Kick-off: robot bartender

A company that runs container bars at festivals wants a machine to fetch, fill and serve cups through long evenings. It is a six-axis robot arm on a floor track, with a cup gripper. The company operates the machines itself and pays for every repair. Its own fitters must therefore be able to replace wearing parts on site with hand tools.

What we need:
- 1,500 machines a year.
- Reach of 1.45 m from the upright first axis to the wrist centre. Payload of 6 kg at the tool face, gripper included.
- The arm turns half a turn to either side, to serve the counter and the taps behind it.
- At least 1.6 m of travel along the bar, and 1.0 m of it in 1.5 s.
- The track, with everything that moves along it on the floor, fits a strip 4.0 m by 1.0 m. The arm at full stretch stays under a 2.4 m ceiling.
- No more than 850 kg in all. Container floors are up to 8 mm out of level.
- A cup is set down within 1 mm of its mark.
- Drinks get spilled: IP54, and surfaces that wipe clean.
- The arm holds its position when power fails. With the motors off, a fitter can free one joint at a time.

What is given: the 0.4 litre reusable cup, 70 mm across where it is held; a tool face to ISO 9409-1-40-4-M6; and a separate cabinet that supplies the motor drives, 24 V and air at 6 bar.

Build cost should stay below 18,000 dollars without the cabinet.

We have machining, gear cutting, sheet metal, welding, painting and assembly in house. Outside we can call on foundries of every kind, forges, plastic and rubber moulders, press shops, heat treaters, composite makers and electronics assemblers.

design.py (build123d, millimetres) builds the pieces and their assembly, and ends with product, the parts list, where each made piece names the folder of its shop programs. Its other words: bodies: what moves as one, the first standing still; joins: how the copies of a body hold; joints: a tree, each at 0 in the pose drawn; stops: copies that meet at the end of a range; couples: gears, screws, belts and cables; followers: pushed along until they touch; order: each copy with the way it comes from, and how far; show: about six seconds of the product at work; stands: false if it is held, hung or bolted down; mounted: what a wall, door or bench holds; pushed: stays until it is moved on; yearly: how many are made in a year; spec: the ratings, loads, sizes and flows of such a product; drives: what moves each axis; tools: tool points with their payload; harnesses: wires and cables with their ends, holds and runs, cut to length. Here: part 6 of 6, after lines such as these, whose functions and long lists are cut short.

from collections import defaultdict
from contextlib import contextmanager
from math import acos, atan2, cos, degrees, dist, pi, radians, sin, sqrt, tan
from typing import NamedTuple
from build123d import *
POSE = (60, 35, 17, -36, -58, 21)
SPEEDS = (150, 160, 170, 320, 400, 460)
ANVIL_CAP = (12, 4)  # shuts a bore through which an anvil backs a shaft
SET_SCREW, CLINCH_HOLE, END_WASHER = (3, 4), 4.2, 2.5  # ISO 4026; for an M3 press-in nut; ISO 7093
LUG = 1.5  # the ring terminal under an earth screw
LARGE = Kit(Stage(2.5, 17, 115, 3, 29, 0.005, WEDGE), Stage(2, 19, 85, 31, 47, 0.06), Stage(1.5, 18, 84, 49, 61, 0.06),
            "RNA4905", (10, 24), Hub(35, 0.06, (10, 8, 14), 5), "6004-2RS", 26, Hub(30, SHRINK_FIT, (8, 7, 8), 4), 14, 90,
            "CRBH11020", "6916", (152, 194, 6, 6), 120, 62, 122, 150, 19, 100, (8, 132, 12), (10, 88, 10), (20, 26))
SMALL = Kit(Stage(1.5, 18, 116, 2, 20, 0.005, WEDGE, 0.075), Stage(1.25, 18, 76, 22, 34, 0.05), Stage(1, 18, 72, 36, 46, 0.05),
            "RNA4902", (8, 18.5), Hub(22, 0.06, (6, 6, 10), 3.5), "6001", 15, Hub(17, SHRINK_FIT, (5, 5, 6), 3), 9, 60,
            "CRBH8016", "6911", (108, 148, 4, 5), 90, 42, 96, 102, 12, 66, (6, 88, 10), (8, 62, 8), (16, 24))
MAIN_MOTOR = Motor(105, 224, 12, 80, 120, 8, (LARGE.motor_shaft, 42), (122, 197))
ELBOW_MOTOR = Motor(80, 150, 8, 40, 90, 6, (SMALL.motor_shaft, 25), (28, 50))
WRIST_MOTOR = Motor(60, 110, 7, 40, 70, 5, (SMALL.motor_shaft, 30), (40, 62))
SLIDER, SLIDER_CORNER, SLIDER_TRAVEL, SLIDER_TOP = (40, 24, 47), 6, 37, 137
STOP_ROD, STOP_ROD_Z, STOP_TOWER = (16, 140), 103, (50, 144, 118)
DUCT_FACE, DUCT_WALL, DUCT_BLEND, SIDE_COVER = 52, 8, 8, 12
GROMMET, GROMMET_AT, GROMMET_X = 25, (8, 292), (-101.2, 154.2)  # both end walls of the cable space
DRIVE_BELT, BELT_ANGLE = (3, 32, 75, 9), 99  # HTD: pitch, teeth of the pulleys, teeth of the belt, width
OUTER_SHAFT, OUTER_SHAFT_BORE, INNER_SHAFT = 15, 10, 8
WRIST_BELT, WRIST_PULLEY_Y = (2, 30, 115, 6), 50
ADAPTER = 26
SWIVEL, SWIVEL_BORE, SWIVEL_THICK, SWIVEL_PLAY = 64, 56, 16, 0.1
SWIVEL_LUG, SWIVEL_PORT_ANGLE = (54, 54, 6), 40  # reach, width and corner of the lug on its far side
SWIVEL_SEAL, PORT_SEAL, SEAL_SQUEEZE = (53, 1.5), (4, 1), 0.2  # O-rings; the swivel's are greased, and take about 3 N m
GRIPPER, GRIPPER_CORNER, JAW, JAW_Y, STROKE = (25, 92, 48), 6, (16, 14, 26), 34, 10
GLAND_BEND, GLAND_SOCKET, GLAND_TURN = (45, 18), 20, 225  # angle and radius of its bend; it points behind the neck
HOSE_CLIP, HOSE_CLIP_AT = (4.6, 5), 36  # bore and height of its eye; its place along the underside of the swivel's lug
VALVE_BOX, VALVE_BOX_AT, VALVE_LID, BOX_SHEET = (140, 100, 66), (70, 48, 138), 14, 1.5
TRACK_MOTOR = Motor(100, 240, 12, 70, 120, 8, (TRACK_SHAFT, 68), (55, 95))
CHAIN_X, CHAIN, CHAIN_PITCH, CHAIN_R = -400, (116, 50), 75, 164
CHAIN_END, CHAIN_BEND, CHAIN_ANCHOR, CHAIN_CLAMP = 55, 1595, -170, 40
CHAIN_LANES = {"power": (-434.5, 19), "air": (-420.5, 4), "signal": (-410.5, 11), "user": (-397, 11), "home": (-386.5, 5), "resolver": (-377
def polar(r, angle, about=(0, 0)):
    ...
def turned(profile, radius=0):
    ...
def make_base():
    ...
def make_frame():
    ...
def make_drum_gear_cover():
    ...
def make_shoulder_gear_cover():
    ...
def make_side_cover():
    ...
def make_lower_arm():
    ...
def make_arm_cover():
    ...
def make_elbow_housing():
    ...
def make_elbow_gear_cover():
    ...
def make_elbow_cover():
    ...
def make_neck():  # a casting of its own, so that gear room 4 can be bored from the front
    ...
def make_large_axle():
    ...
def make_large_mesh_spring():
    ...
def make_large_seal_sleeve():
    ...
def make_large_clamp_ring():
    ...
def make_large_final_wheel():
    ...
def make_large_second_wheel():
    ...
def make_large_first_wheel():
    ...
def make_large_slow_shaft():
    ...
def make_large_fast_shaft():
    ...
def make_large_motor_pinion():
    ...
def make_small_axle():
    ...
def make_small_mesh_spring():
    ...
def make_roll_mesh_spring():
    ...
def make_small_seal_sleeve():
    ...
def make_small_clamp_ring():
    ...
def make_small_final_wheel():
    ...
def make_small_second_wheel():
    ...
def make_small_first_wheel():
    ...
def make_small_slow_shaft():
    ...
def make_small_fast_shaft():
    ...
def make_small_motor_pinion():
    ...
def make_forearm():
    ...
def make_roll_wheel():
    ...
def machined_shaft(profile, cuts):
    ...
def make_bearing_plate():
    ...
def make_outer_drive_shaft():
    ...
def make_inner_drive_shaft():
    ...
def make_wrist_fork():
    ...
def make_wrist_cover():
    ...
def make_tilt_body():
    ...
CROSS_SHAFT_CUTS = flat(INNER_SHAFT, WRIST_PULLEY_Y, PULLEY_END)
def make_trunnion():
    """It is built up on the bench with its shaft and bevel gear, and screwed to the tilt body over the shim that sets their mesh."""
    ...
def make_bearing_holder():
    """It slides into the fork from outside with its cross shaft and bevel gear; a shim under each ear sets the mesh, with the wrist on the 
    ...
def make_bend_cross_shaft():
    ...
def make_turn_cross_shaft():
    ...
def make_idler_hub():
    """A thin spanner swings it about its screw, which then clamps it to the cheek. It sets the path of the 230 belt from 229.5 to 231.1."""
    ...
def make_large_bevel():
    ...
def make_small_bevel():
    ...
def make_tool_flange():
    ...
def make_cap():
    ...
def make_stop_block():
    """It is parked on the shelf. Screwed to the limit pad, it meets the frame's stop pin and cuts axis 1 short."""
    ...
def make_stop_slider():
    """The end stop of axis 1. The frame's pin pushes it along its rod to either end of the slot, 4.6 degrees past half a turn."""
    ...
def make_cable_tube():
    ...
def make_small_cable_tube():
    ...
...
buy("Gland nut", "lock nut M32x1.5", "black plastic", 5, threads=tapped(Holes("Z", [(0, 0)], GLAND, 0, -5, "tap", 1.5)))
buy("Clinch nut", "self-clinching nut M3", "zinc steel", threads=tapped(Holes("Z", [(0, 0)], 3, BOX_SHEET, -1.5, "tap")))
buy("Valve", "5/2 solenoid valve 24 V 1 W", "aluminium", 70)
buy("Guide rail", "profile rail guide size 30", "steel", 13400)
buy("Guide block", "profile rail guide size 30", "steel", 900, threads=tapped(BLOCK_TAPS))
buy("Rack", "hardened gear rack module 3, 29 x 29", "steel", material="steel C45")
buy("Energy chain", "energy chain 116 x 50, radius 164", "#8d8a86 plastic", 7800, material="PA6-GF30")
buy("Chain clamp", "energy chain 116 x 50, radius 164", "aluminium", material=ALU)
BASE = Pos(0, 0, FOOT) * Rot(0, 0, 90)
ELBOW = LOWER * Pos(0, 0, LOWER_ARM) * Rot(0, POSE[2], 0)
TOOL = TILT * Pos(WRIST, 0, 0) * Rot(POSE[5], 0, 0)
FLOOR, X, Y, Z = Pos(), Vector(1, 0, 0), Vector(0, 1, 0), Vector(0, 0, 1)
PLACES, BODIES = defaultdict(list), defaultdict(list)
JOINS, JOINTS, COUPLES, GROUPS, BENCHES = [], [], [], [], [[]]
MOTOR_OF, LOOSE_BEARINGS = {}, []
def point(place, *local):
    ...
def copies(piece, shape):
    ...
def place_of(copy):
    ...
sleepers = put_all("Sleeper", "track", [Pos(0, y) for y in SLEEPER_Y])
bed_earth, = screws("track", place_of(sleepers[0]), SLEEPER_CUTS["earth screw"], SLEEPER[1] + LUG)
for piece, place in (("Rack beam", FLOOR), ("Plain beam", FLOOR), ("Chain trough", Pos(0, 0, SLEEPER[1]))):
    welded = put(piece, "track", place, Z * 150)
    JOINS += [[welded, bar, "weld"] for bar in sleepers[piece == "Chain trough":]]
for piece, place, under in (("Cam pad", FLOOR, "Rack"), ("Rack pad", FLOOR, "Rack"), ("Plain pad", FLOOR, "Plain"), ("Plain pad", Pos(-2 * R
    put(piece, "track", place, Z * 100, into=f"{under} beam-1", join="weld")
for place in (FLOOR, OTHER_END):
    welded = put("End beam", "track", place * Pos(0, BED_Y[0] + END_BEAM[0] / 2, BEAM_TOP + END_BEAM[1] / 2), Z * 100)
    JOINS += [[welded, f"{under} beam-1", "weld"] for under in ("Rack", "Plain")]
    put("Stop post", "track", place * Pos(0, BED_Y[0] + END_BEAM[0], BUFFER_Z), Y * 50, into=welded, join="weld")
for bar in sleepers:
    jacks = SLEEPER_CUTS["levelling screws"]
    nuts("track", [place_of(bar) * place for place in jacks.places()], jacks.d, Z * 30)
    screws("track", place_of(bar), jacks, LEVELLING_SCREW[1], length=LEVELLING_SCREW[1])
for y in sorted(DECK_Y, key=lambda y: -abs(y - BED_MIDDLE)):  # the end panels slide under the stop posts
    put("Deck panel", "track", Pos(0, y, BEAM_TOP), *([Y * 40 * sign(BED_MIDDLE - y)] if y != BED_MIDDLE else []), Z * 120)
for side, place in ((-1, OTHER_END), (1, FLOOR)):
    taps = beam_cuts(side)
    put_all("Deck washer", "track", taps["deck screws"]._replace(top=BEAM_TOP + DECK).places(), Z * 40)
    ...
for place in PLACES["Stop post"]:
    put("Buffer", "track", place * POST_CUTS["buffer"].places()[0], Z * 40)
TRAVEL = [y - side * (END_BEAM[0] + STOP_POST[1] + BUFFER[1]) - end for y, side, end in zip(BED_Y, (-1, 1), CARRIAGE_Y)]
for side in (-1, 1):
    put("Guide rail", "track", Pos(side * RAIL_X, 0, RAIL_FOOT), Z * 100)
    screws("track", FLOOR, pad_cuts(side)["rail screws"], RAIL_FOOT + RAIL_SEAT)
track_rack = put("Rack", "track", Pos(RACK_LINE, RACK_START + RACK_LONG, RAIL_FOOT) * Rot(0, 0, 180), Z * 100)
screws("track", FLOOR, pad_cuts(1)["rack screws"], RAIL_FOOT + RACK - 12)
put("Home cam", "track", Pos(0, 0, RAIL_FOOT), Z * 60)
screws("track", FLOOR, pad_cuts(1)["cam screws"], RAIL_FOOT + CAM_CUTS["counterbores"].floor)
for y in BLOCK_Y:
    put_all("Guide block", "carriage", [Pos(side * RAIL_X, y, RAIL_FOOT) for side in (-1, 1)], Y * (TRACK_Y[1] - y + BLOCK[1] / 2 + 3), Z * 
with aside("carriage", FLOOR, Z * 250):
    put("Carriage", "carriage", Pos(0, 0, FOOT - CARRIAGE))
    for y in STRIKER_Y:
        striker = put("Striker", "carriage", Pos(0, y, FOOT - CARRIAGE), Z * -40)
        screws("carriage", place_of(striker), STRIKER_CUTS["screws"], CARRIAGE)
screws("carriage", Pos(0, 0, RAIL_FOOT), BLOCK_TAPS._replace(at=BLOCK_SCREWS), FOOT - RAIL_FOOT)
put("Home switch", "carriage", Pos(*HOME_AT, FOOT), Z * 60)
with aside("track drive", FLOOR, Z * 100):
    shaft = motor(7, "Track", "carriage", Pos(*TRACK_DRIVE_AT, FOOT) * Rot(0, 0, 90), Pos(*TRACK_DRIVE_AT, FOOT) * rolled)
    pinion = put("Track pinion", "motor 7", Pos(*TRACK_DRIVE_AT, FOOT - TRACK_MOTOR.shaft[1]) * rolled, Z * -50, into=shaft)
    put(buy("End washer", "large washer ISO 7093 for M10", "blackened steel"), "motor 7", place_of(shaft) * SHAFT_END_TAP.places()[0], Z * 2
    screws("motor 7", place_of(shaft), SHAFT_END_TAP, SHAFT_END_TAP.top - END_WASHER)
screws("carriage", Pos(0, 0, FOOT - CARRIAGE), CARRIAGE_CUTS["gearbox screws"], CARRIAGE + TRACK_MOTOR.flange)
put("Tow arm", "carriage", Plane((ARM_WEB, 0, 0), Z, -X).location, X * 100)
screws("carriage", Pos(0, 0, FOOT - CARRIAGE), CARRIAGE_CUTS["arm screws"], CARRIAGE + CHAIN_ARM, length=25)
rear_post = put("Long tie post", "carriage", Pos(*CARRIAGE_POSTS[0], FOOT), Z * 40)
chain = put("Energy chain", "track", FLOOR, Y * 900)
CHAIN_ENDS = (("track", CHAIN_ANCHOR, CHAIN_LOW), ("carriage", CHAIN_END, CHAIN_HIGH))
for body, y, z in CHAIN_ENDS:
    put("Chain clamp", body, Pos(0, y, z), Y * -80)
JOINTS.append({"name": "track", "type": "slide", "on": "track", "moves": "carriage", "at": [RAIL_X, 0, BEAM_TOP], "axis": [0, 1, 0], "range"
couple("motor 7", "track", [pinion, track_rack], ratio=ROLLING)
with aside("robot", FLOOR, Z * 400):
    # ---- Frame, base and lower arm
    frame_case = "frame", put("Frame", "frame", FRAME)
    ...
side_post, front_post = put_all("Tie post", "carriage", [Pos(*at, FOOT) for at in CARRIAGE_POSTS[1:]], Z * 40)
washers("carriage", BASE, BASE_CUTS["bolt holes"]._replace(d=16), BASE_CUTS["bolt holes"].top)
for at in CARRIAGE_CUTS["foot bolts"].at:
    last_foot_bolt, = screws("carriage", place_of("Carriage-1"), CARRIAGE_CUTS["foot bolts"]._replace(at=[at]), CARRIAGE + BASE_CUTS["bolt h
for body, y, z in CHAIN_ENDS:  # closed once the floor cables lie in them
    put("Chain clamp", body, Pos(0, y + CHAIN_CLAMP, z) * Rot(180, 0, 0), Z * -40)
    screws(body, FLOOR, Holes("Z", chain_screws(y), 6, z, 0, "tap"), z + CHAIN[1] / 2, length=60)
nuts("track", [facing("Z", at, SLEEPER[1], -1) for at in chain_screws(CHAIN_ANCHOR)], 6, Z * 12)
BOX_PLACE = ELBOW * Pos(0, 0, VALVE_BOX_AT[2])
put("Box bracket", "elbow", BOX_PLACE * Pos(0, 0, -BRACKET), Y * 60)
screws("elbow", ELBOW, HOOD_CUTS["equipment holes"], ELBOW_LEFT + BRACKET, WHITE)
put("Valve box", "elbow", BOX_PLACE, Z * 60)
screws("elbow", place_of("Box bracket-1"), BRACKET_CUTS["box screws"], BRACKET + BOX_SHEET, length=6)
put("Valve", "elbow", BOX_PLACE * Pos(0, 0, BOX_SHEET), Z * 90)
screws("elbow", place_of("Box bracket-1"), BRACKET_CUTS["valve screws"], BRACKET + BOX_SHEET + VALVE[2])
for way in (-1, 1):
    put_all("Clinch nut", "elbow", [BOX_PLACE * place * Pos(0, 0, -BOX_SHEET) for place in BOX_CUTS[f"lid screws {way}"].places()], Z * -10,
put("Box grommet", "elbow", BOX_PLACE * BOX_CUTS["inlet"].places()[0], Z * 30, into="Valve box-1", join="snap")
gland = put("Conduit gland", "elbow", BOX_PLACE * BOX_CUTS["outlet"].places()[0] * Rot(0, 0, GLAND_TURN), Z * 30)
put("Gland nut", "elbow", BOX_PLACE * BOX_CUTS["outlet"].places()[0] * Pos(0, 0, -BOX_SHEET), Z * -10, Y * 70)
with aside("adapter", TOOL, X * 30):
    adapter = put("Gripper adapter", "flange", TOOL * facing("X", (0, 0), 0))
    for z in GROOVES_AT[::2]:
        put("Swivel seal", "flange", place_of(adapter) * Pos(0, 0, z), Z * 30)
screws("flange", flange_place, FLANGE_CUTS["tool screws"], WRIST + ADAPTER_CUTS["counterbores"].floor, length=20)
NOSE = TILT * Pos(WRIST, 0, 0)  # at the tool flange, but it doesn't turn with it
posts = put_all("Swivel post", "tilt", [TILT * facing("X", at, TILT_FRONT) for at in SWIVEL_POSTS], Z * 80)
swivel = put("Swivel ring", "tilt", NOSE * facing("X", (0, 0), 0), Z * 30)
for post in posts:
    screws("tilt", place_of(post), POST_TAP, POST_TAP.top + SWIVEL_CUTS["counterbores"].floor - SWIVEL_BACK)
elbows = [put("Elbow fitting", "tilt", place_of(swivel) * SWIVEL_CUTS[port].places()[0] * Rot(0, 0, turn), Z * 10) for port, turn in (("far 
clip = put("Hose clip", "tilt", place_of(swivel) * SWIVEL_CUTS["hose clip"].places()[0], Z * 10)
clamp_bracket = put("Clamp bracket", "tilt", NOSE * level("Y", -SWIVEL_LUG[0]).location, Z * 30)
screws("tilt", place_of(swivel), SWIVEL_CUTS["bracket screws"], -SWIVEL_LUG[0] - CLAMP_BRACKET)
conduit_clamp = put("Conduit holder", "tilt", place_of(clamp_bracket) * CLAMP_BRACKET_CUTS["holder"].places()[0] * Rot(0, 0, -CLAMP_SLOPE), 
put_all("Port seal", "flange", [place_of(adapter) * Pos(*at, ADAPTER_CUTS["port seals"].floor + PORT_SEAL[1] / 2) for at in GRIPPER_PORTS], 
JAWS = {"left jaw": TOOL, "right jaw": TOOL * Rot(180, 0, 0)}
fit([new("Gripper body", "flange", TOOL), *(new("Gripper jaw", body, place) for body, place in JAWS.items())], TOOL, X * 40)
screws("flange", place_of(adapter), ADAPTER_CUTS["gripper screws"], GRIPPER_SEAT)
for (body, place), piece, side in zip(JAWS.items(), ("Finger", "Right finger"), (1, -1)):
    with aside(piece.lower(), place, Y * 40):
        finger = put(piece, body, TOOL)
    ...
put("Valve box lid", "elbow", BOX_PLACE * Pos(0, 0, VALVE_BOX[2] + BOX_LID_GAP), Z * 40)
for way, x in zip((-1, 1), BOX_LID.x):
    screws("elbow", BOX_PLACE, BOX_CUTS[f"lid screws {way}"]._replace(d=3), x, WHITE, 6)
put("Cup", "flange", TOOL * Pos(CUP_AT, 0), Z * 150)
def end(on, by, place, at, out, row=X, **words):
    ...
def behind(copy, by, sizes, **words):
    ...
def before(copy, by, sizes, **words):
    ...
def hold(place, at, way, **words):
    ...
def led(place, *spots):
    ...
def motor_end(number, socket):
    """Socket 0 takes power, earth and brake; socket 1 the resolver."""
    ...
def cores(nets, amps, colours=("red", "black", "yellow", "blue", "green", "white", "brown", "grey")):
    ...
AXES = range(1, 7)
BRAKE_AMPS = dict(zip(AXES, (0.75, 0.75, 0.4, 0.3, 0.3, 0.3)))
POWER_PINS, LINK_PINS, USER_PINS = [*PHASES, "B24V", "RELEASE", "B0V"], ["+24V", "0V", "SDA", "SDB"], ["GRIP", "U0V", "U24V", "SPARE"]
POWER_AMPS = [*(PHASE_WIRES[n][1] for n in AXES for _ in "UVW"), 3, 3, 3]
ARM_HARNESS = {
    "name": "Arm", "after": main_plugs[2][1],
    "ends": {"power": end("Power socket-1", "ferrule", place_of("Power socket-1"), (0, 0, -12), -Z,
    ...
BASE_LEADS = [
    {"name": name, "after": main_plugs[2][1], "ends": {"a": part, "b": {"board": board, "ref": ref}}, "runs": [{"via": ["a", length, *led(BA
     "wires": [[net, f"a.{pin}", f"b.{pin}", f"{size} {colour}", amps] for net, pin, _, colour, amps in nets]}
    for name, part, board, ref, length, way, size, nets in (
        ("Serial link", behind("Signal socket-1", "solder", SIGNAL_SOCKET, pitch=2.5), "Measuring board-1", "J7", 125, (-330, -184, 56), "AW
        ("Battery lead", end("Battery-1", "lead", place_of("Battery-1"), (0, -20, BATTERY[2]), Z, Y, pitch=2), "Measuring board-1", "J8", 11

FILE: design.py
BUTTON_LEADS = {
    "name": "Button lead", "after": main_plugs[2][1],
    "ends": {"board": {"board": "Brake board-1", "ref": "J3"}, **{f"button {n}": behind(copy, "solder", BRAKE_BUTTON, pitch=5) for n, copy in zip(AXES, buttons)}},
    "holds": {"row": hold(BASE, (-362, -25, 88), Y)},
    "runs": [*([f"button {n}", round(2 - y), "row"] for n, (y, _) in zip(AXES, BUTTONS_AT)), {"via": ["row", 230, *led(BASE, (-345, 85, 85)), "board"], "cover": "ties"}],
    "wires": [[net, f"button {n}.{pin}", f"board.{2 * n + pin - 2}", f"AWG24 {colour}", BRAKE_AMPS[n]] for n in AXES for net, pin, colour in (("FUSED", 1, "red"), (f"BRAKE{n}", 2, "orange"))]}
CONDUIT_WAY = [(205, -25, 110), (250, -100, 25), (340, -140, -10), (450, -150, 60), (550, -115, 160)]  # behind the neck, and in an S along the forearm
DRESS = [
    {"name": "Valve lead", "after": "Gland nut-1",
     "ends": {"plug": before("User socket-1", "M12 4", USER_SOCKET), "air": before("Air union-2", "fitting", AIR_UNION),
              "coil": end("Valve-1", "lead", place_of("Valve-1"), (VALVE_AT[0] - VALVE[0] / 2, VALVE_AT[1], 20), -X, Y, pitch=2),
              "supply": end("Valve-1", "fitting", place_of("Valve-1"), (VALVE_AT[0], VALVE_AT[1], VALVE[2]), Z)},
     "holds": {"fork": hold(ELBOW, (-85, 70, 216), X * 3 - Z * 2)},
     "runs": [{"via": ["plug", 245, *led(ELBOW, (-152, 95, 115), (-143, 75, 215), (-119, 70, 235)), "fork"], "cover": "spiral"}, ["air", 155, "fork"],
              ["fork", 145, *led(BOX_PLACE, (0, 68, 36)), "coil"], ["fork", 195, *led(BOX_PLACE, (0, 72, 32), (45, 58, 52)), "supply"]],
     "cables": [{"kind": "2x0.25 robot cable", "d": 3.6, "from": "plug", "to": "coil", "cores": cores(USER_PINS[:2], 0.05)}, {"kind": "PU hose 4x2.5", "d": 4, "from": "air", "to": "supply"}]},
    {"name": "Gripper air", "after": conduit_clamp,
     "ends": {**{f"valve {k}": end("Valve-1", "fitting", place_of("Valve-1"), (VALVE_AT[0] + VALVE[0] / 2, VALVE_AT[1], 10 * k), X, Y) for k in (1, 2)},
              **{f"port {k}": end(elbow, "fitting", place_of(elbow), (ELBOW_FITTING[2], 0, ELBOW_FITTING[1]), X, Y) for k, elbow in enumerate(elbows, 1)}},
     "holds": {"gland": hold(place_of(gland) * GLAND_MOUTH, (0, 0, GLAND_SOCKET / 2), Z, by="Conduit gland-1"),
               "clamp": hold(place_of(conduit_clamp) * HOLDER_BALL, (0, 0, 0), X, by=conduit_clamp), "clip": hold(place_of(clip), (0, 0, HOSE_CLIP[1]), X, by=clip)},
     "runs": [["valve 1", 82, "gland"], ["valve 2", 80, "gland"], {"via": ["gland", 765, *led(ELBOW, *CONDUIT_WAY), "clamp"], "cover": "conduit 20"},
              ["clamp", 72, "port 1"], {"via": ["clamp", 112, *led(NOSE, (46, -82, -8), (24, -64, -30)), "clip", 120, *led(NOSE, (18, 5, -38), (19, 32, -22)), "port 2"], "cover": "white sleeve"}],
     "cables": [{"kind": "PU hose 4x2.5", "d": 4, "from": f"valve {k}", "to": f"port {k}"} for k in (1, 2)]},
]


def floor_cables(name, lines, tie=None, **more_ties):
    """Cables from the cabinet, each through its own lane of the chain, and on by a tie on the carriage.
    Each line has its plug, its way (with the tie, "post"), its cover and its cable."""
    clamped = lambda line, k: hold(FLOOR, (CHAIN_LANES[line][0], CHAIN_ENDS[k][1] + CHAIN_CLAMP / 2, CHAIN_ENDS[k][2]), Y, by=f"Chain clamp-{k + 1}")
    return {"name": name, "after": last_foot_bolt,
            "ends": {**{f"{line} in": {"by": "open", "at": [CHAIN_LANES[line][0], CHAIN_ANCHOR - 180, CHAIN_LOW], "out": [0, 1, 0]} for line in lines},
                     **{line: plug for line, (plug, *_) in lines.items()}},
            "holds": {**{f"{line} {which}": clamped(line, k) for line in lines for k, which in enumerate(("fixed", "moving"))}, **({"post": tie} if tie else {}), **more_ties},
            "runs": [run for line, (_, way, cover, _) in lines.items() for run in (
                [f"{line} in", 201, f"{line} fixed"], {"via": [f"{line} fixed", CHAIN_LONG, f"{line} moving"], "chain": True}, {"via": [f"{line} moving", *way, line], **({"cover": cover} if cover else {})})],
            "cables": [{"from": f"{line} in", "to": line, "d": CHAIN_LANES[line][1], **cable} for line, (*_, cable) in lines.items()]}


CHAIN_LONG = round(2 * CHAIN_BEND - CHAIN_ANCHOR - CHAIN_END - 2 * CHAIN_CLAMP + pi * CHAIN_R)
to_rear_post = lambda length, line: [length, *led(FLOOR, (CHAIN_LANES[line][0] - 8, -150, 372), (CHAIN_LANES[line][0] + 10, -350, 335)), "post"]
to_side_post = lambda length, line: [length, *led(FLOOR, (CHAIN_LANES[line][0] + 35, 0, 370), (-250, 45, 330)), "post"]
to_panel = lambda length, at, back: [length, *led(FLOOR, (-at[0] - 90, back, 245))]
FLOOR_CABLES = [
    floor_cables("Power cable", {"power": (end("Power socket-1", "heavy-duty 24", place_of("Power socket-1"), (0, 0, 24), Z, amps=16),
                                           [1165, *led(FLOOR, (-428, -150, 368), (-390, -470, 320), (-240, -640, 270), (-82, -640, 250))], "grey sleeve",
                                           {"kind": "22x1.5 screened chain cable", "cores": [*cores(POWER_PINS, POWER_AMPS, ["black"]), ["PE", "PE", "PE", "green-yellow", 0]]})}),
    floor_cables("Signal cables", {
        "signal": (before("Signal socket-1", "M23 12", SIGNAL_SOCKET, keyed="coded inserts"), to_rear_post(665, "signal") + to_panel(520, SIGNAL_AT, -610), "white sleeve",
                   {"kind": "4x0.34 screened chain cable", "cores": cores(LINK_PINS, 0.1)}),
        "user": (before("Signal socket-2", "M23 12", SIGNAL_SOCKET, keyed="coded inserts"), to_rear_post(655, "user") + to_panel(455, USER_AT, -590), "white sleeve",
                 {"kind": "4x0.34 screened chain cable", "cores": cores(USER_PINS, 0.1)}),
        "air": (before("Air union-1", "fitting", AIR_UNION), to_rear_post(670, "air") + to_panel(435, AIR_AT, -575), "blue sleeve", {"kind": "PU hose 4x2.5"})},
        hold(place_of(rear_post), (-10.5, -10.5, 85), X - Y, tie=rear_post)),
    floor_cables("Track cables", {
        "motor": (motor_end(7, 0), to_side_post(400, "motor") + [315, *led(FLOOR, (-120, 400, 238))], "orange sleeve",
                  {"kind": "6x1.5 screened chain cable", "cores": cores(["U7", "V7", "W7", "PE", "BRAKE7", "B0V"], 4, ("black", "brown", "grey", "green-yellow", "red", "blue"))}),
        "resolver": (motor_end(7, 1), to_side_post(412, "resolver") + [325, *led(FLOOR, (-120, 400, 268))], "orange sleeve",
                     {"kind": "6x0.25 screened chain cable", "cores": cores(["EXC7", "EXC7 return", "SIN7", "SIN7 return", "COS7", "COS7 return"], 0.03)}),
        "home": (before("Home switch-1", "mould", HOME_SWITCH), to_side_post(418, "home") + [305, *led(FLOOR, (-130, 315, 220)), "front", 185, *led(FLOOR, (150, 275, 250))], None,
                 {"kind": "3x0.25 chain cable", "cores": cores(["H24V", "H0V", "HOME"], 0.02, ("brown", "blue", "black"))})},
        hold(place_of(side_post), (-13, 6.5, 28), X + Y * 2, tie=side_post), front=hold(place_of(front_post), (0, 8, 28), X, tie=front_post)),
]
BED_EARTH = {"name": "Bed earth", "runs": [["cabinet", 140, "bed"]], "wires": [["PE", "cabinet.1", "bed.1", "4 mm2 flex green-yellow"]],
             "ends": {"cabinet": {"by": "open", "at": point(place_of(bed_earth), -150, 0, 0), "out": [1, 0, 0]}, "bed": end(bed_earth, "ring M6", place_of(bed_earth), (0, 0, -LUG), -X, Z)}}
HARNESSES = [ARM_HARNESS, *BASE_LEADS, BUTTON_LEADS, *DRESS, *FLOOR_CABLES, BED_EARTH]

if __name__ == "__main__":
    assembly = Compound(children=[
        *copies("Sleeper", make_sleeper()),  # Sleeper
        *copies("Rack beam", make_rack_beam()),  # Rack beam
        *copies("Plain beam", make_plain_beam()),  # Plain beam
        *copies("End beam", make_end_beam()),  # End beam
        *copies("Beam cover", make_beam_cover()),  # Beam cover
        *copies("Deck panel", make_deck_panel()),  # Deck panel
        *copies("Chain trough", make_chain_trough()),  # Chain trough
        *copies("Cam pad", make_cam_pad()),  # Cam pad
        *copies("Rack pad", make_rack_pad()),  # Rack pad
        *copies("Plain pad", make_plain_pad()),  # Plain pad
        *copies("Stop post", make_stop_post()),  # Stop post
        *copies("Home cam", make_home_cam()),  # Home cam
        *copies("Carriage", make_carriage()),  # Carriage
        *copies("Track pinion", make_track_pinion()),  # Track pinion
        *copies("Tow arm", make_tow_arm()),  # Tow arm
        *copies("Frame", make_frame()),  # Frame
        *copies("Large axle", make_large_axle()),  # Large axle
        *copies("Drum gear cover", make_drum_gear_cover()),  # Drum gear cover
        *copies("Large final wheel", make_large_final_wheel()),  # Large final wheel
        *copies("Large fast shaft", make_large_fast_shaft()),  # Large fast shaft
        *copies("Large first wheel", make_large_first_wheel()),  # Large first wheel
        *copies("Large slow shaft", make_large_slow_shaft()),  # Large slow shaft
        *copies("Large second wheel", make_large_second_wheel()),  # Large second wheel
        *copies("Cable tube", make_cable_tube()),  # Cable tube
        *copies("Large clamp ring", make_large_clamp_ring()),  # Large clamp ring
        *copies("Large seal sleeve", make_large_seal_sleeve()),  # Large seal sleeve
        *copies("Shoulder gear cover", make_shoulder_gear_cover()),  # Shoulder gear cover
        *copies("Base", make_base()),  # Base
        *copies("Stop slider", make_stop_slider()),  # Stop slider
        *copies("Measuring board", make_measuring_board()),  # Measuring board
        *copies("Brake board", make_brake_board()),  # Brake board
        *copies("Large motor pinion", make_large_motor_pinion()),  # Large motor pinion
        *copies("Lower arm", make_lower_arm()),  # Lower arm
        *copies("Elbow housing", make_elbow_housing()),  # Elbow housing
        *copies("Small axle", make_small_axle()),  # Small axle

        *copies("Elbow gear cover", make_elbow_gear_cover()),  # Elbow gear cover
        *copies("Small final wheel", make_small_final_wheel()),  # Small final wheel
        *copies("Small fast shaft", make_small_fast_shaft()),  # Small fast shaft
        *copies("Small first wheel", make_small_first_wheel()),  # Small first wheel
        *copies("Small slow shaft", make_small_slow_shaft()),  # Small slow shaft
        *copies("Small second wheel", make_small_second_wheel()),  # Small second wheel
        *copies("Small cable tube", make_small_cable_tube()),  # Small cable tube
        *copies("Small clamp ring", make_small_clamp_ring()),  # Small clamp ring
        *copies("Small seal sleeve", make_small_seal_sleeve()),  # Small seal sleeve
        *copies("Neck", make_neck()),  # Neck
        *copies("Forearm", make_forearm()),  # Forearm
        *copies("Roll wheel", make_roll_wheel()),  # Roll wheel
        *copies("Outer drive shaft", make_outer_drive_shaft()),  # Outer drive shaft
        *copies("Bearing plate", make_bearing_plate()),  # Bearing plate
        *copies("Large bevel", make_large_bevel()),  # Large bevel
        *copies("Inner drive shaft", make_inner_drive_shaft()),  # Inner drive shaft
        *copies("Small bevel", make_small_bevel()),  # Small bevel
        *copies("Motor plate", make_motor_plate()),  # Motor plate
        *copies("Nut plate", make_nut_plate()),  # Nut plate
        *copies("Small motor pinion", make_small_motor_pinion()),  # Small motor pinion
        *copies("Wrist fork", make_wrist_fork()),  # Wrist fork
        *copies("Bend cross shaft", make_bend_cross_shaft()),  # Bend cross shaft
        *copies("Turn cross shaft", make_turn_cross_shaft()),  # Turn cross shaft
        *copies("Tilt body", make_tilt_body()),  # Tilt body
        *copies("Trunnion", make_trunnion()),  # Trunnion
        *copies("Tool flange", make_tool_flange()),  # Tool flange
        *copies("Idler hub", make_idler_hub()),  # Idler hub
        *copies("Wrist cover", make_wrist_cover()),  # Wrist cover
        *copies("Connector plate", make_connector_plate()),  # Connector plate
        *copies("Elbow cover", make_elbow_cover()),  # Elbow cover
        *copies("Arm cover", make_arm_cover()),  # Arm cover
        *copies("Side cover", make_side_cover()),  # Side cover
        *copies("Cap", make_cap()),  # Cap
        *copies("Floor plate", make_floor_plate()),  # Floor plate
        *copies("Base lid", make_base_lid()),  # Base lid
        *copies("Stop block", make_stop_block()),  # Stop block
        *copies("Box bracket", make_box_bracket()),  # Box bracket
        *copies("Valve box", make_valve_box()),  # Valve box
        *copies("Gripper adapter", make_gripper_adapter()),  # Gripper adapter
        *copies("Finger", make_finger()),  # Finger
        *copies("Right finger", make_right_finger()),  # Right finger
        *copies("Finger plate", make_finger_plate()),  # Finger plate
        *copies("Swivel ring", make_swivel_ring()),  # Swivel ring
        *copies("Clamp bracket", make_clamp_bracket()),  # Clamp bracket
        *copies("Valve box lid", make_valve_box_lid()),  # Valve box lid
        *copies("Striker", make_striker()),  # Striker
        *copies("Large mesh spring", make_large_mesh_spring()),  # Large mesh spring
        *copies("Small mesh spring", make_small_mesh_spring()),  # Small mesh spring
        *copies("Roll mesh spring", make_roll_mesh_spring()),  # Roll mesh spring
        *copies("Bearing holder", make_bearing_holder()),  # Bearing holder
        *copies("Air union", panel_part(*AIR_UNION, 4)),  # Air union
        *copies("Arm buffer", arm_buffer()),  # Arm buffer
        *copies("Ball 8", Sphere(8 / 2)),  # Ball 8
        *copies("Ball 10", Sphere(10 / 2)),  # Ball 10
        *copies("Battery", battery()),  # Battery
        *copies("Bearing 688-2Z inner", bearing_ring("688-2Z", True)),  # Bearing 688-2Z inner
        *copies("Bearing 688-2Z outer", bearing_ring("688-2Z", False)),  # Bearing 688-2Z outer
        *copies("Bearing 6001 inner", bearing_ring("6001", True)),  # Bearing 6001 inner
        *copies("Bearing 6001 outer", bearing_ring("6001", False)),  # Bearing 6001 outer
        *copies("Bearing 6004-2RS inner", bearing_ring("6004-2RS", True)),  # Bearing 6004-2RS inner
        *copies("Bearing 6004-2RS outer", bearing_ring("6004-2RS", False)),  # Bearing 6004-2RS outer
        *copies("Bearing 6810-2RS inner", bearing_ring("6810-2RS", True)),  # Bearing 6810-2RS inner
        *copies("Bearing 6810-2RS outer", bearing_ring("6810-2RS", False)),  # Bearing 6810-2RS outer
        *copies("Bearing 6902-2RS inner", bearing_ring("6902-2RS", True)),  # Bearing 6902-2RS inner
        *copies("Bearing 6902-2RS outer", bearing_ring("6902-2RS", False)),  # Bearing 6902-2RS outer
        *copies("Bearing 6911 inner", bearing_ring("6911", True)),  # Bearing 6911 inner
        *copies("Bearing 6911 outer", bearing_ring("6911", False)),  # Bearing 6911 outer
        *copies("Bearing 6916 inner", bearing_ring("6916", True)),  # Bearing 6916 inner
        *copies("Bearing 6916 outer", bearing_ring("6916", False)),  # Bearing 6916 outer
        *copies("Bearing 32909 inner", bearing_ring("32909", True)),  # Bearing 32909 inner
        *copies("Bearing 32909 outer", bearing_ring("32909", False)),  # Bearing 32909 outer
        *copies("Bearing 32911 inner", bearing_ring("32911", True)),  # Bearing 32911 inner
        *copies("Bearing 32911 outer", bearing_ring("32911", False)),  # Bearing 32911 outer
        *copies("Bearing CRBH8016 inner", bearing_ring("CRBH8016", True)),  # Bearing CRBH8016 inner
        *copies("Bearing CRBH8016 outer", bearing_ring("CRBH8016", False)),  # Bearing CRBH8016 outer
        *copies("Bearing CRBH11020 inner", bearing_ring("CRBH11020", True)),  # Bearing CRBH11020 inner
        *copies("Bearing CRBH11020 outer", bearing_ring("CRBH11020", False)),  # Bearing CRBH11020 outer
        *copies("Bearing MR128-2RS inner", bearing_ring("MR128-2RS", True)),  # Bearing MR128-2RS inner
        *copies("Bearing MR128-2RS outer", bearing_ring("MR128-2RS", False)),  # Bearing MR128-2RS outer
        *copies("Bearing RNA4902", needle_bearing("RNA4902")),  # Bearing RNA4902
        *copies("Bearing RNA4905", needle_bearing("RNA4905")),  # Bearing RNA4905
        *copies("Bend gear case", unit_case(BEND)),  # Bend gear case
        *copies("Bend gear generator", machined_shaft(BEND.generator, CROSS_SHAFT_CUTS)),  # Bend gear generator
        *copies("Bend gear output", unit_output(BEND)),  # Bend gear output
        *copies("Blanking plug", panel_part(*BLANKING_PLUG)),  # Blanking plug
        *copies("Box grommet", grommet(BOX_GROMMET, BOX_SHEET)),  # Box grommet
        *copies("Brake button", brake_button()),  # Brake button
        *copies("Breather plug", oil_plug()),  # Breather plug
        *copies("Buffer", buffer()),  # Buffer
        *copies("Button screw", button_screw()),  # Button screw
        *copies("Chain clamp", chain_clamp()),  # Chain clamp
        *copies("Clinch nut", clinch_nut()),  # Clinch nut
        *copies("Conduit gland", conduit_gland()),  # Conduit gland
        *copies("Conduit holder", conduit_holder()),  # Conduit holder
        *copies("Cup", cup()),  # Cup
        *copies("Damper", damper()),  # Damper
        *copies("Deck washer", deck_washer()),  # Deck washer
        *copies("Dowel 5x16", dowel(5, 16)),  # Dowel 5x16
        *copies("Dowel 6x10", dowel(6, 10)),  # Dowel 6x10
        *copies("Dowel 8x20", dowel(8, 20)),  # Dowel 8x20
        *copies("Drain plug", drain_plug()),  # Drain plug
        *copies("Drive belt", toothed_belt(DRIVE_BELT)),  # Drive belt
        *copies("Elbow fitting", elbow_fitting()),  # Elbow fitting
        *copies("Elbow motor brake", motor_brake(ELBOW_MOTOR)),  # Elbow motor brake
        *copies("Elbow motor case", motor_case(ELBOW_MOTOR)),  # Elbow motor case
        *copies("Elbow motor resolver", motor_resolver(ELBOW_MOTOR)),  # Elbow motor resolver
        *copies("Elbow motor rotor", motor_rotor(ELBOW_MOTOR)),  # Elbow motor rotor
        *copies("End washer", end_washer()),  # End washer
        *copies("Energy chain", energy_chain()),  # Energy chain
        *copies("Finger pad", finger_pad()),  # Finger pad
        *copies("Gland nut", gland_nut()),  # Gland nut
        *copies("Gripper body", gripper_body()),  # Gripper body
        *copies("Gripper jaw", gripper_jaw()),  # Gripper jaw
        *copies("Guide block", guide_block()),  # Guide block
        *copies("Guide rail", guide_rail()),  # Guide rail
        *copies("Home switch", panel_part(*HOME_SWITCH)),  # Home switch
        *copies("Hose clip", hose_clip()),  # Hose clip
        *copies("Inner shaft pulley", pulley(DRIVE_BELT, INNER_SHAFT)),  # Inner shaft pulley
        *copies("Key 5x5x6", square_key(SMALL.fast_hub)),  # Key 5x5x6
        *copies("Key 6x6x10", square_key(SMALL.slow_hub)),  # Key 6x6x10
        *copies("Key 8x7x8", square_key(LARGE.fast_hub)),  # Key 8x7x8
        *copies("Key 10x8x14", square_key(LARGE.slow_hub)),  # Key 10x8x14
        *copies("Long tie post", tie_post(LONG_TIE_POST)),  # Long tie post
        *copies("Main motor brake", motor_brake(MAIN_MOTOR)),  # Main motor brake
        *copies("Main motor case", motor_case(MAIN_MOTOR)),  # Main motor case
        *copies("Main motor resolver", motor_resolver(MAIN_MOTOR)),  # Main motor resolver
        *copies("Main motor rotor", motor_rotor(MAIN_MOTOR)),  # Main motor rotor
        *copies("Motor grommet", bushing(GROMMET, DUCT_WALL + 2)),  # Motor grommet
        *copies("Motor plug", motor_plug()),  # Motor plug
        *copies("Motor post", motor_post()),  # Motor post
        *copies("Motor pulley", pulley(DRIVE_BELT, SMALL.motor_shaft)),  # Motor pulley
        *copies("Nut M6", nut(6)),  # Nut M6
        *copies("Nut M12", nut(12)),  # Nut M12
        *copies("O-ring 37", o_ring(37)),  # O-ring 37
        *copies("O-ring 39", o_ring(39)),  # O-ring 39
        *copies("O-ring 77", o_ring(77)),  # O-ring 77
        *copies("Oil plug", oil_plug()),  # Oil plug
        *copies("Outer shaft pulley", pulley(DRIVE_BELT, OUTER_SHAFT)),  # Outer shaft pulley
        *copies("Painted screw M3x6", cap_screw(3, 6)),  # Painted screw M3x6
        *copies("Painted screw M4x10", cap_screw(4, 10)),  # Painted screw M4x10
        *copies("Painted screw M5x16", cap_screw(5, 16)),  # Painted screw M5x16
        *copies("Painted screw M5x20", cap_screw(5, 20)),  # Painted screw M5x20
        *copies("Painted screw M6x12", cap_screw(6, 12)),  # Painted screw M6x12
        *copies("Painted screw M6x16", cap_screw(6, 16)),  # Painted screw M6x16
        *copies("Painted screw M6x25", cap_screw(6, 25)),  # Painted screw M6x25
        *copies("Painted screw M6x30", cap_screw(6, 30)),  # Painted screw M6x30
        *copies("Painted screw M8x20", cap_screw(8, 20)),  # Painted screw M8x20
        *copies("Painted screw M8x25", cap_screw(8, 25)),  # Painted screw M8x25
        *copies("Painted screw M12x30", cap_screw(12, 30)),  # Painted screw M12x30
        *copies("Port seal", o_ring(*PORT_SEAL)),  # Port seal
        *copies("Power socket", power_socket()),  # Power socket
        *copies("Rack", rack()),  # Rack
        *copies("Screw M3x8", cap_screw(3, 8)),  # Screw M3x8
        *copies("Screw M3x10", cap_screw(3, 10)),  # Screw M3x10
        *copies("Screw M3x12", cap_screw(3, 12)),  # Screw M3x12
        *copies("Screw M3x16", cap_screw(3, 16)),  # Screw M3x16
        *copies("Screw M3x20", cap_screw(3, 20)),  # Screw M3x20
        *copies("Screw M3x25", cap_screw(3, 25)),  # Screw M3x25
        *copies("Screw M3x30", cap_screw(3, 30)),  # Screw M3x30
        *copies("Screw M4x6", cap_screw(4, 6)),  # Screw M4x6
        *copies("Screw M4x8", cap_screw(4, 8)),  # Screw M4x8
        *copies("Screw M4x12", cap_screw(4, 12)),  # Screw M4x12
        *copies("Screw M5x10", cap_screw(5, 10)),  # Screw M5x10
        *copies("Screw M5x12", cap_screw(5, 12)),  # Screw M5x12
        *copies("Screw M5x16", cap_screw(5, 16)),  # Screw M5x16
        *copies("Screw M5x20", cap_screw(5, 20)),  # Screw M5x20
        *copies("Screw M6x10", cap_screw(6, 10)),  # Screw M6x10
        *copies("Screw M6x12", cap_screw(6, 12)),  # Screw M6x12
        *copies("Screw M6x16", cap_screw(6, 16)),  # Screw M6x16
        *copies("Screw M6x20", cap_screw(6, 20)),  # Screw M6x20
        *copies("Screw M6x40", cap_screw(6, 40)),  # Screw M6x40
        *copies("Screw M6x60", cap_screw(6, 60)),  # Screw M6x60
        *copies("Screw M8x25", cap_screw(8, 25)),  # Screw M8x25
        *copies("Screw M8x30", cap_screw(8, 30)),  # Screw M8x30
        *copies("Screw M8x35", cap_screw(8, 35)),  # Screw M8x35
        *copies("Screw M10x20", cap_screw(10, 20)),  # Screw M10x20
        *copies("Screw M10x40", cap_screw(10, 40)),  # Screw M10x40
        *copies("Screw M12x40", cap_screw(12, 40)),  # Screw M12x40
        *copies("Screw M12x45", cap_screw(12, 45)),  # Screw M12x45
        *copies("Screw M16x70", cap_screw(16, 70)),  # Screw M16x70
        *copies("Sealing cap 12", sealing_cap(*ANVIL_CAP)),  # Sealing cap 12
        *copies("Sealing cap 65", sealing_cap(65)),  # Sealing cap 65
        *copies("Sealing cap 80", sealing_cap(80)),  # Sealing cap 80
        *copies("Sealing cap 110", sealing_cap(110)),  # Sealing cap 110
        *copies("Set screw", set_screw(*SET_SCREW)),  # Set screw
        *copies("Shaft seal 15", lip_seal(15)),  # Shaft seal 15
        *copies("Shaft seal 50", lip_seal(50)),  # Shaft seal 50
        *copies("Shaft seal 55", lip_seal(55)),  # Shaft seal 55
        *copies("Shaft seal 65", lip_seal(65)),  # Shaft seal 65
        *copies("Shaft seal 80", lip_seal(80)),  # Shaft seal 80
        *copies("Shaft seal 90", lip_seal(90)),  # Shaft seal 90
        *copies("Shaft seal 120", lip_seal(120)),  # Shaft seal 120
        *copies("Shim 3x6", plain_shim(3, 6)),  # Shim 3x6
        *copies("Shim 78x90", plain_shim(78, 90)),  # Shim 78x90
        *copies("Shim 108x120", plain_shim(108, 120)),  # Shim 108x120
        *copies("Shim 32909", shim_ring("32909")),  # Shim 32909
        *copies("Sight glass", sight_glass()),  # Sight glass
        *copies("Signal socket", panel_part(*SIGNAL_SOCKET)),  # Signal socket
        *copies("Spring pin 6x16", spring_pin(6, 16)),  # Spring pin 6x16
        *copies("Spring pin 8x20", spring_pin(8, 20)),  # Spring pin 8x20
        *copies("Spring pin 8x24", spring_pin(8, 24)),  # Spring pin 8x24
        *copies("Spring pin 10x26", spring_pin(10, 26)),  # Spring pin 10x26
        *copies("Stop pin", damper()),  # Stop pin
        *copies("Stop rod", dowel(*STOP_ROD)),  # Stop rod
        *copies("Swivel post", swivel_post()),  # Swivel post
        *copies("Swivel seal", o_ring(*SWIVEL_SEAL)),  # Swivel seal
        *copies("Thrust pad", thrust_pad()),  # Thrust pad
        *copies("Tie post", tie_post(TIE_POST)),  # Tie post
        *copies("Track motor brake", motor_brake(TRACK_MOTOR)),  # Track motor brake
        *copies("Track motor case", motor_case(TRACK_MOTOR)),  # Track motor case
        *copies("Track motor resolver", motor_resolver(TRACK_MOTOR)),  # Track motor resolver
        *copies("Track motor rotor", motor_rotor(TRACK_MOTOR)),  # Track motor rotor
        *copies("Trunnion shim", trunnion_shim()),  # Trunnion shim
        *copies("Turn gear case", unit_case(TURN)),  # Turn gear case
        *copies("Turn gear generator", turned(TURN.generator)),  # Turn gear generator
        *copies("Turn gear output", unit_output(TURN)),  # Turn gear output
        *copies("User socket", panel_part(*USER_SOCKET)),  # User socket
        *copies("Valve", valve()),  # Valve
        *copies("Washer M8", washer(8)),  # Washer M8
        *copies("Washer M10", washer(10)),  # Washer M10
        *copies("Washer M16", washer(16)),  # Washer M16
        *copies("Wrist belt", toothed_belt(WRIST_BELT)),  # Wrist belt
        *copies("Wrist motor brake", motor_brake(WRIST_MOTOR)),  # Wrist motor brake
        *copies("Wrist motor case", motor_case(WRIST_MOTOR)),  # Wrist motor case
        *copies("Wrist motor resolver", motor_resolver(WRIST_MOTOR)),  # Wrist motor resolver
        *copies("Wrist motor rotor", motor_rotor(WRIST_MOTOR)),  # Wrist motor rotor
        *copies("Wrist pulley", pulley(WRIST_BELT, INNER_SHAFT)),  # Wrist pulley
    ])

RATINGS = ((680, 1700), (680, 1700), (242, 600), (31, 80), (11, 23), (11, 23))  # N m at each axis, rated and peak
SERVICE = [((60, -5, 35, 0, -30, 0), 0, 0.9),  # axes, track, seconds: it draws the empty cup back,
           ((-90, 5, 35, 0, -40, 0), 900, 1.3),  # runs to the taps,
           ((-90, 22, 25, 0, -47, 40), 900, 0.6),  # tilts the cup under one,
           ((-90, 24, 30, 0, -54, 0), 900, 0.9),  # rights it as it fills,
           ((60, -5, 35, 0, -30, 0), 0, 1.4),  # returns,
           (POSE, 0, 0.9)]  # and sets it on the counter
SWIVEL_INLETS = [(5 - SWIVEL_LUG[0], *FAR_PORT), (*polar(SWIVEL_BORE / 2 + 0.5, SWIVEL_PORT_ANGLE), GROOVES_AT[3])]
AIR_WAYS = [{"of": "air", "bar": 6, "in": point(place_of(swivel), *inlet), "out": point(place_of(adapter), *port, ADAPTER - 2), "bore": 1}  # to close and to open the jaws
            for inlet, port in zip(SWIVEL_INLETS, GRIPPER_PORTS)]

product = {
    "name": "Six-axis bartender arm on a floor track",
    "yearly": 1500,
    "pieces": PIECES,
    "bodies": dict(BODIES),
    "joins": JOINS,
    "joints": JOINTS,
    "couples": COUPLES,
    "stops": [*({"joint": "track", "at": end, "between": [f"Striker-{k}", f"Buffer-{k}"]} for k, end in enumerate(TRAVEL, 1)),
              *({"joint": "stop slider", "at": side * SLIDER_TRAVEL, "between": [slider, "Base-1"]} for side in (-1, 1))],
    "followers": [{"joint": "stop slider", "between": [slider, "Damper-1"], "pushed": True}],
    # Motor 6 turns with axis 4 as well as with axis 5
    "drives": [*({"joint": f"axis {n}", "by": MOTOR_OF[n], "rated": rated, "peak": peak, "speed": SPEEDS[n - 1], "brake": True, **({"with": f"axis {n - 1}"} if n > 4 else {})}
                 for n, (rated, peak) in enumerate(RATINGS, 1)),
               {"joint": "track", "by": MOTOR_OF[7], "rated": 760, "peak": 2200, "speed": 940, "brake": True},
               *({"joint": jaw, "by": ["Gripper body-1", f"Gripper jaw-{k}"], "rated": 90, "peak": 90, "speed": 100} for k, jaw in enumerate(JAWS, 1))],
    "tools": [{"on": "Tool flange-1", "at": point(TOOL), "payload_kg": 6}],
    "harnesses": HARNESSES,
    "order": GROUPS + BENCHES[0],
    "show": [*({"move": {"track": run, **{f"axis {n}": angles[n - 1] - POSE[n - 1] for n in AXES}}, "seconds": seconds} for angles, run, seconds in SERVICE),
             {"move": dict.fromkeys(JAWS, STROKE), "seconds": 0.3}],
    # 250 kg for the arm; the track, the gripper and its dress are estimated at 425 kg
    "spec": {"grams": 675000, "flows": AIR_WAYS},
    "stands": False,
    "mounted": sleepers,  # by two M16 floor anchors each
}
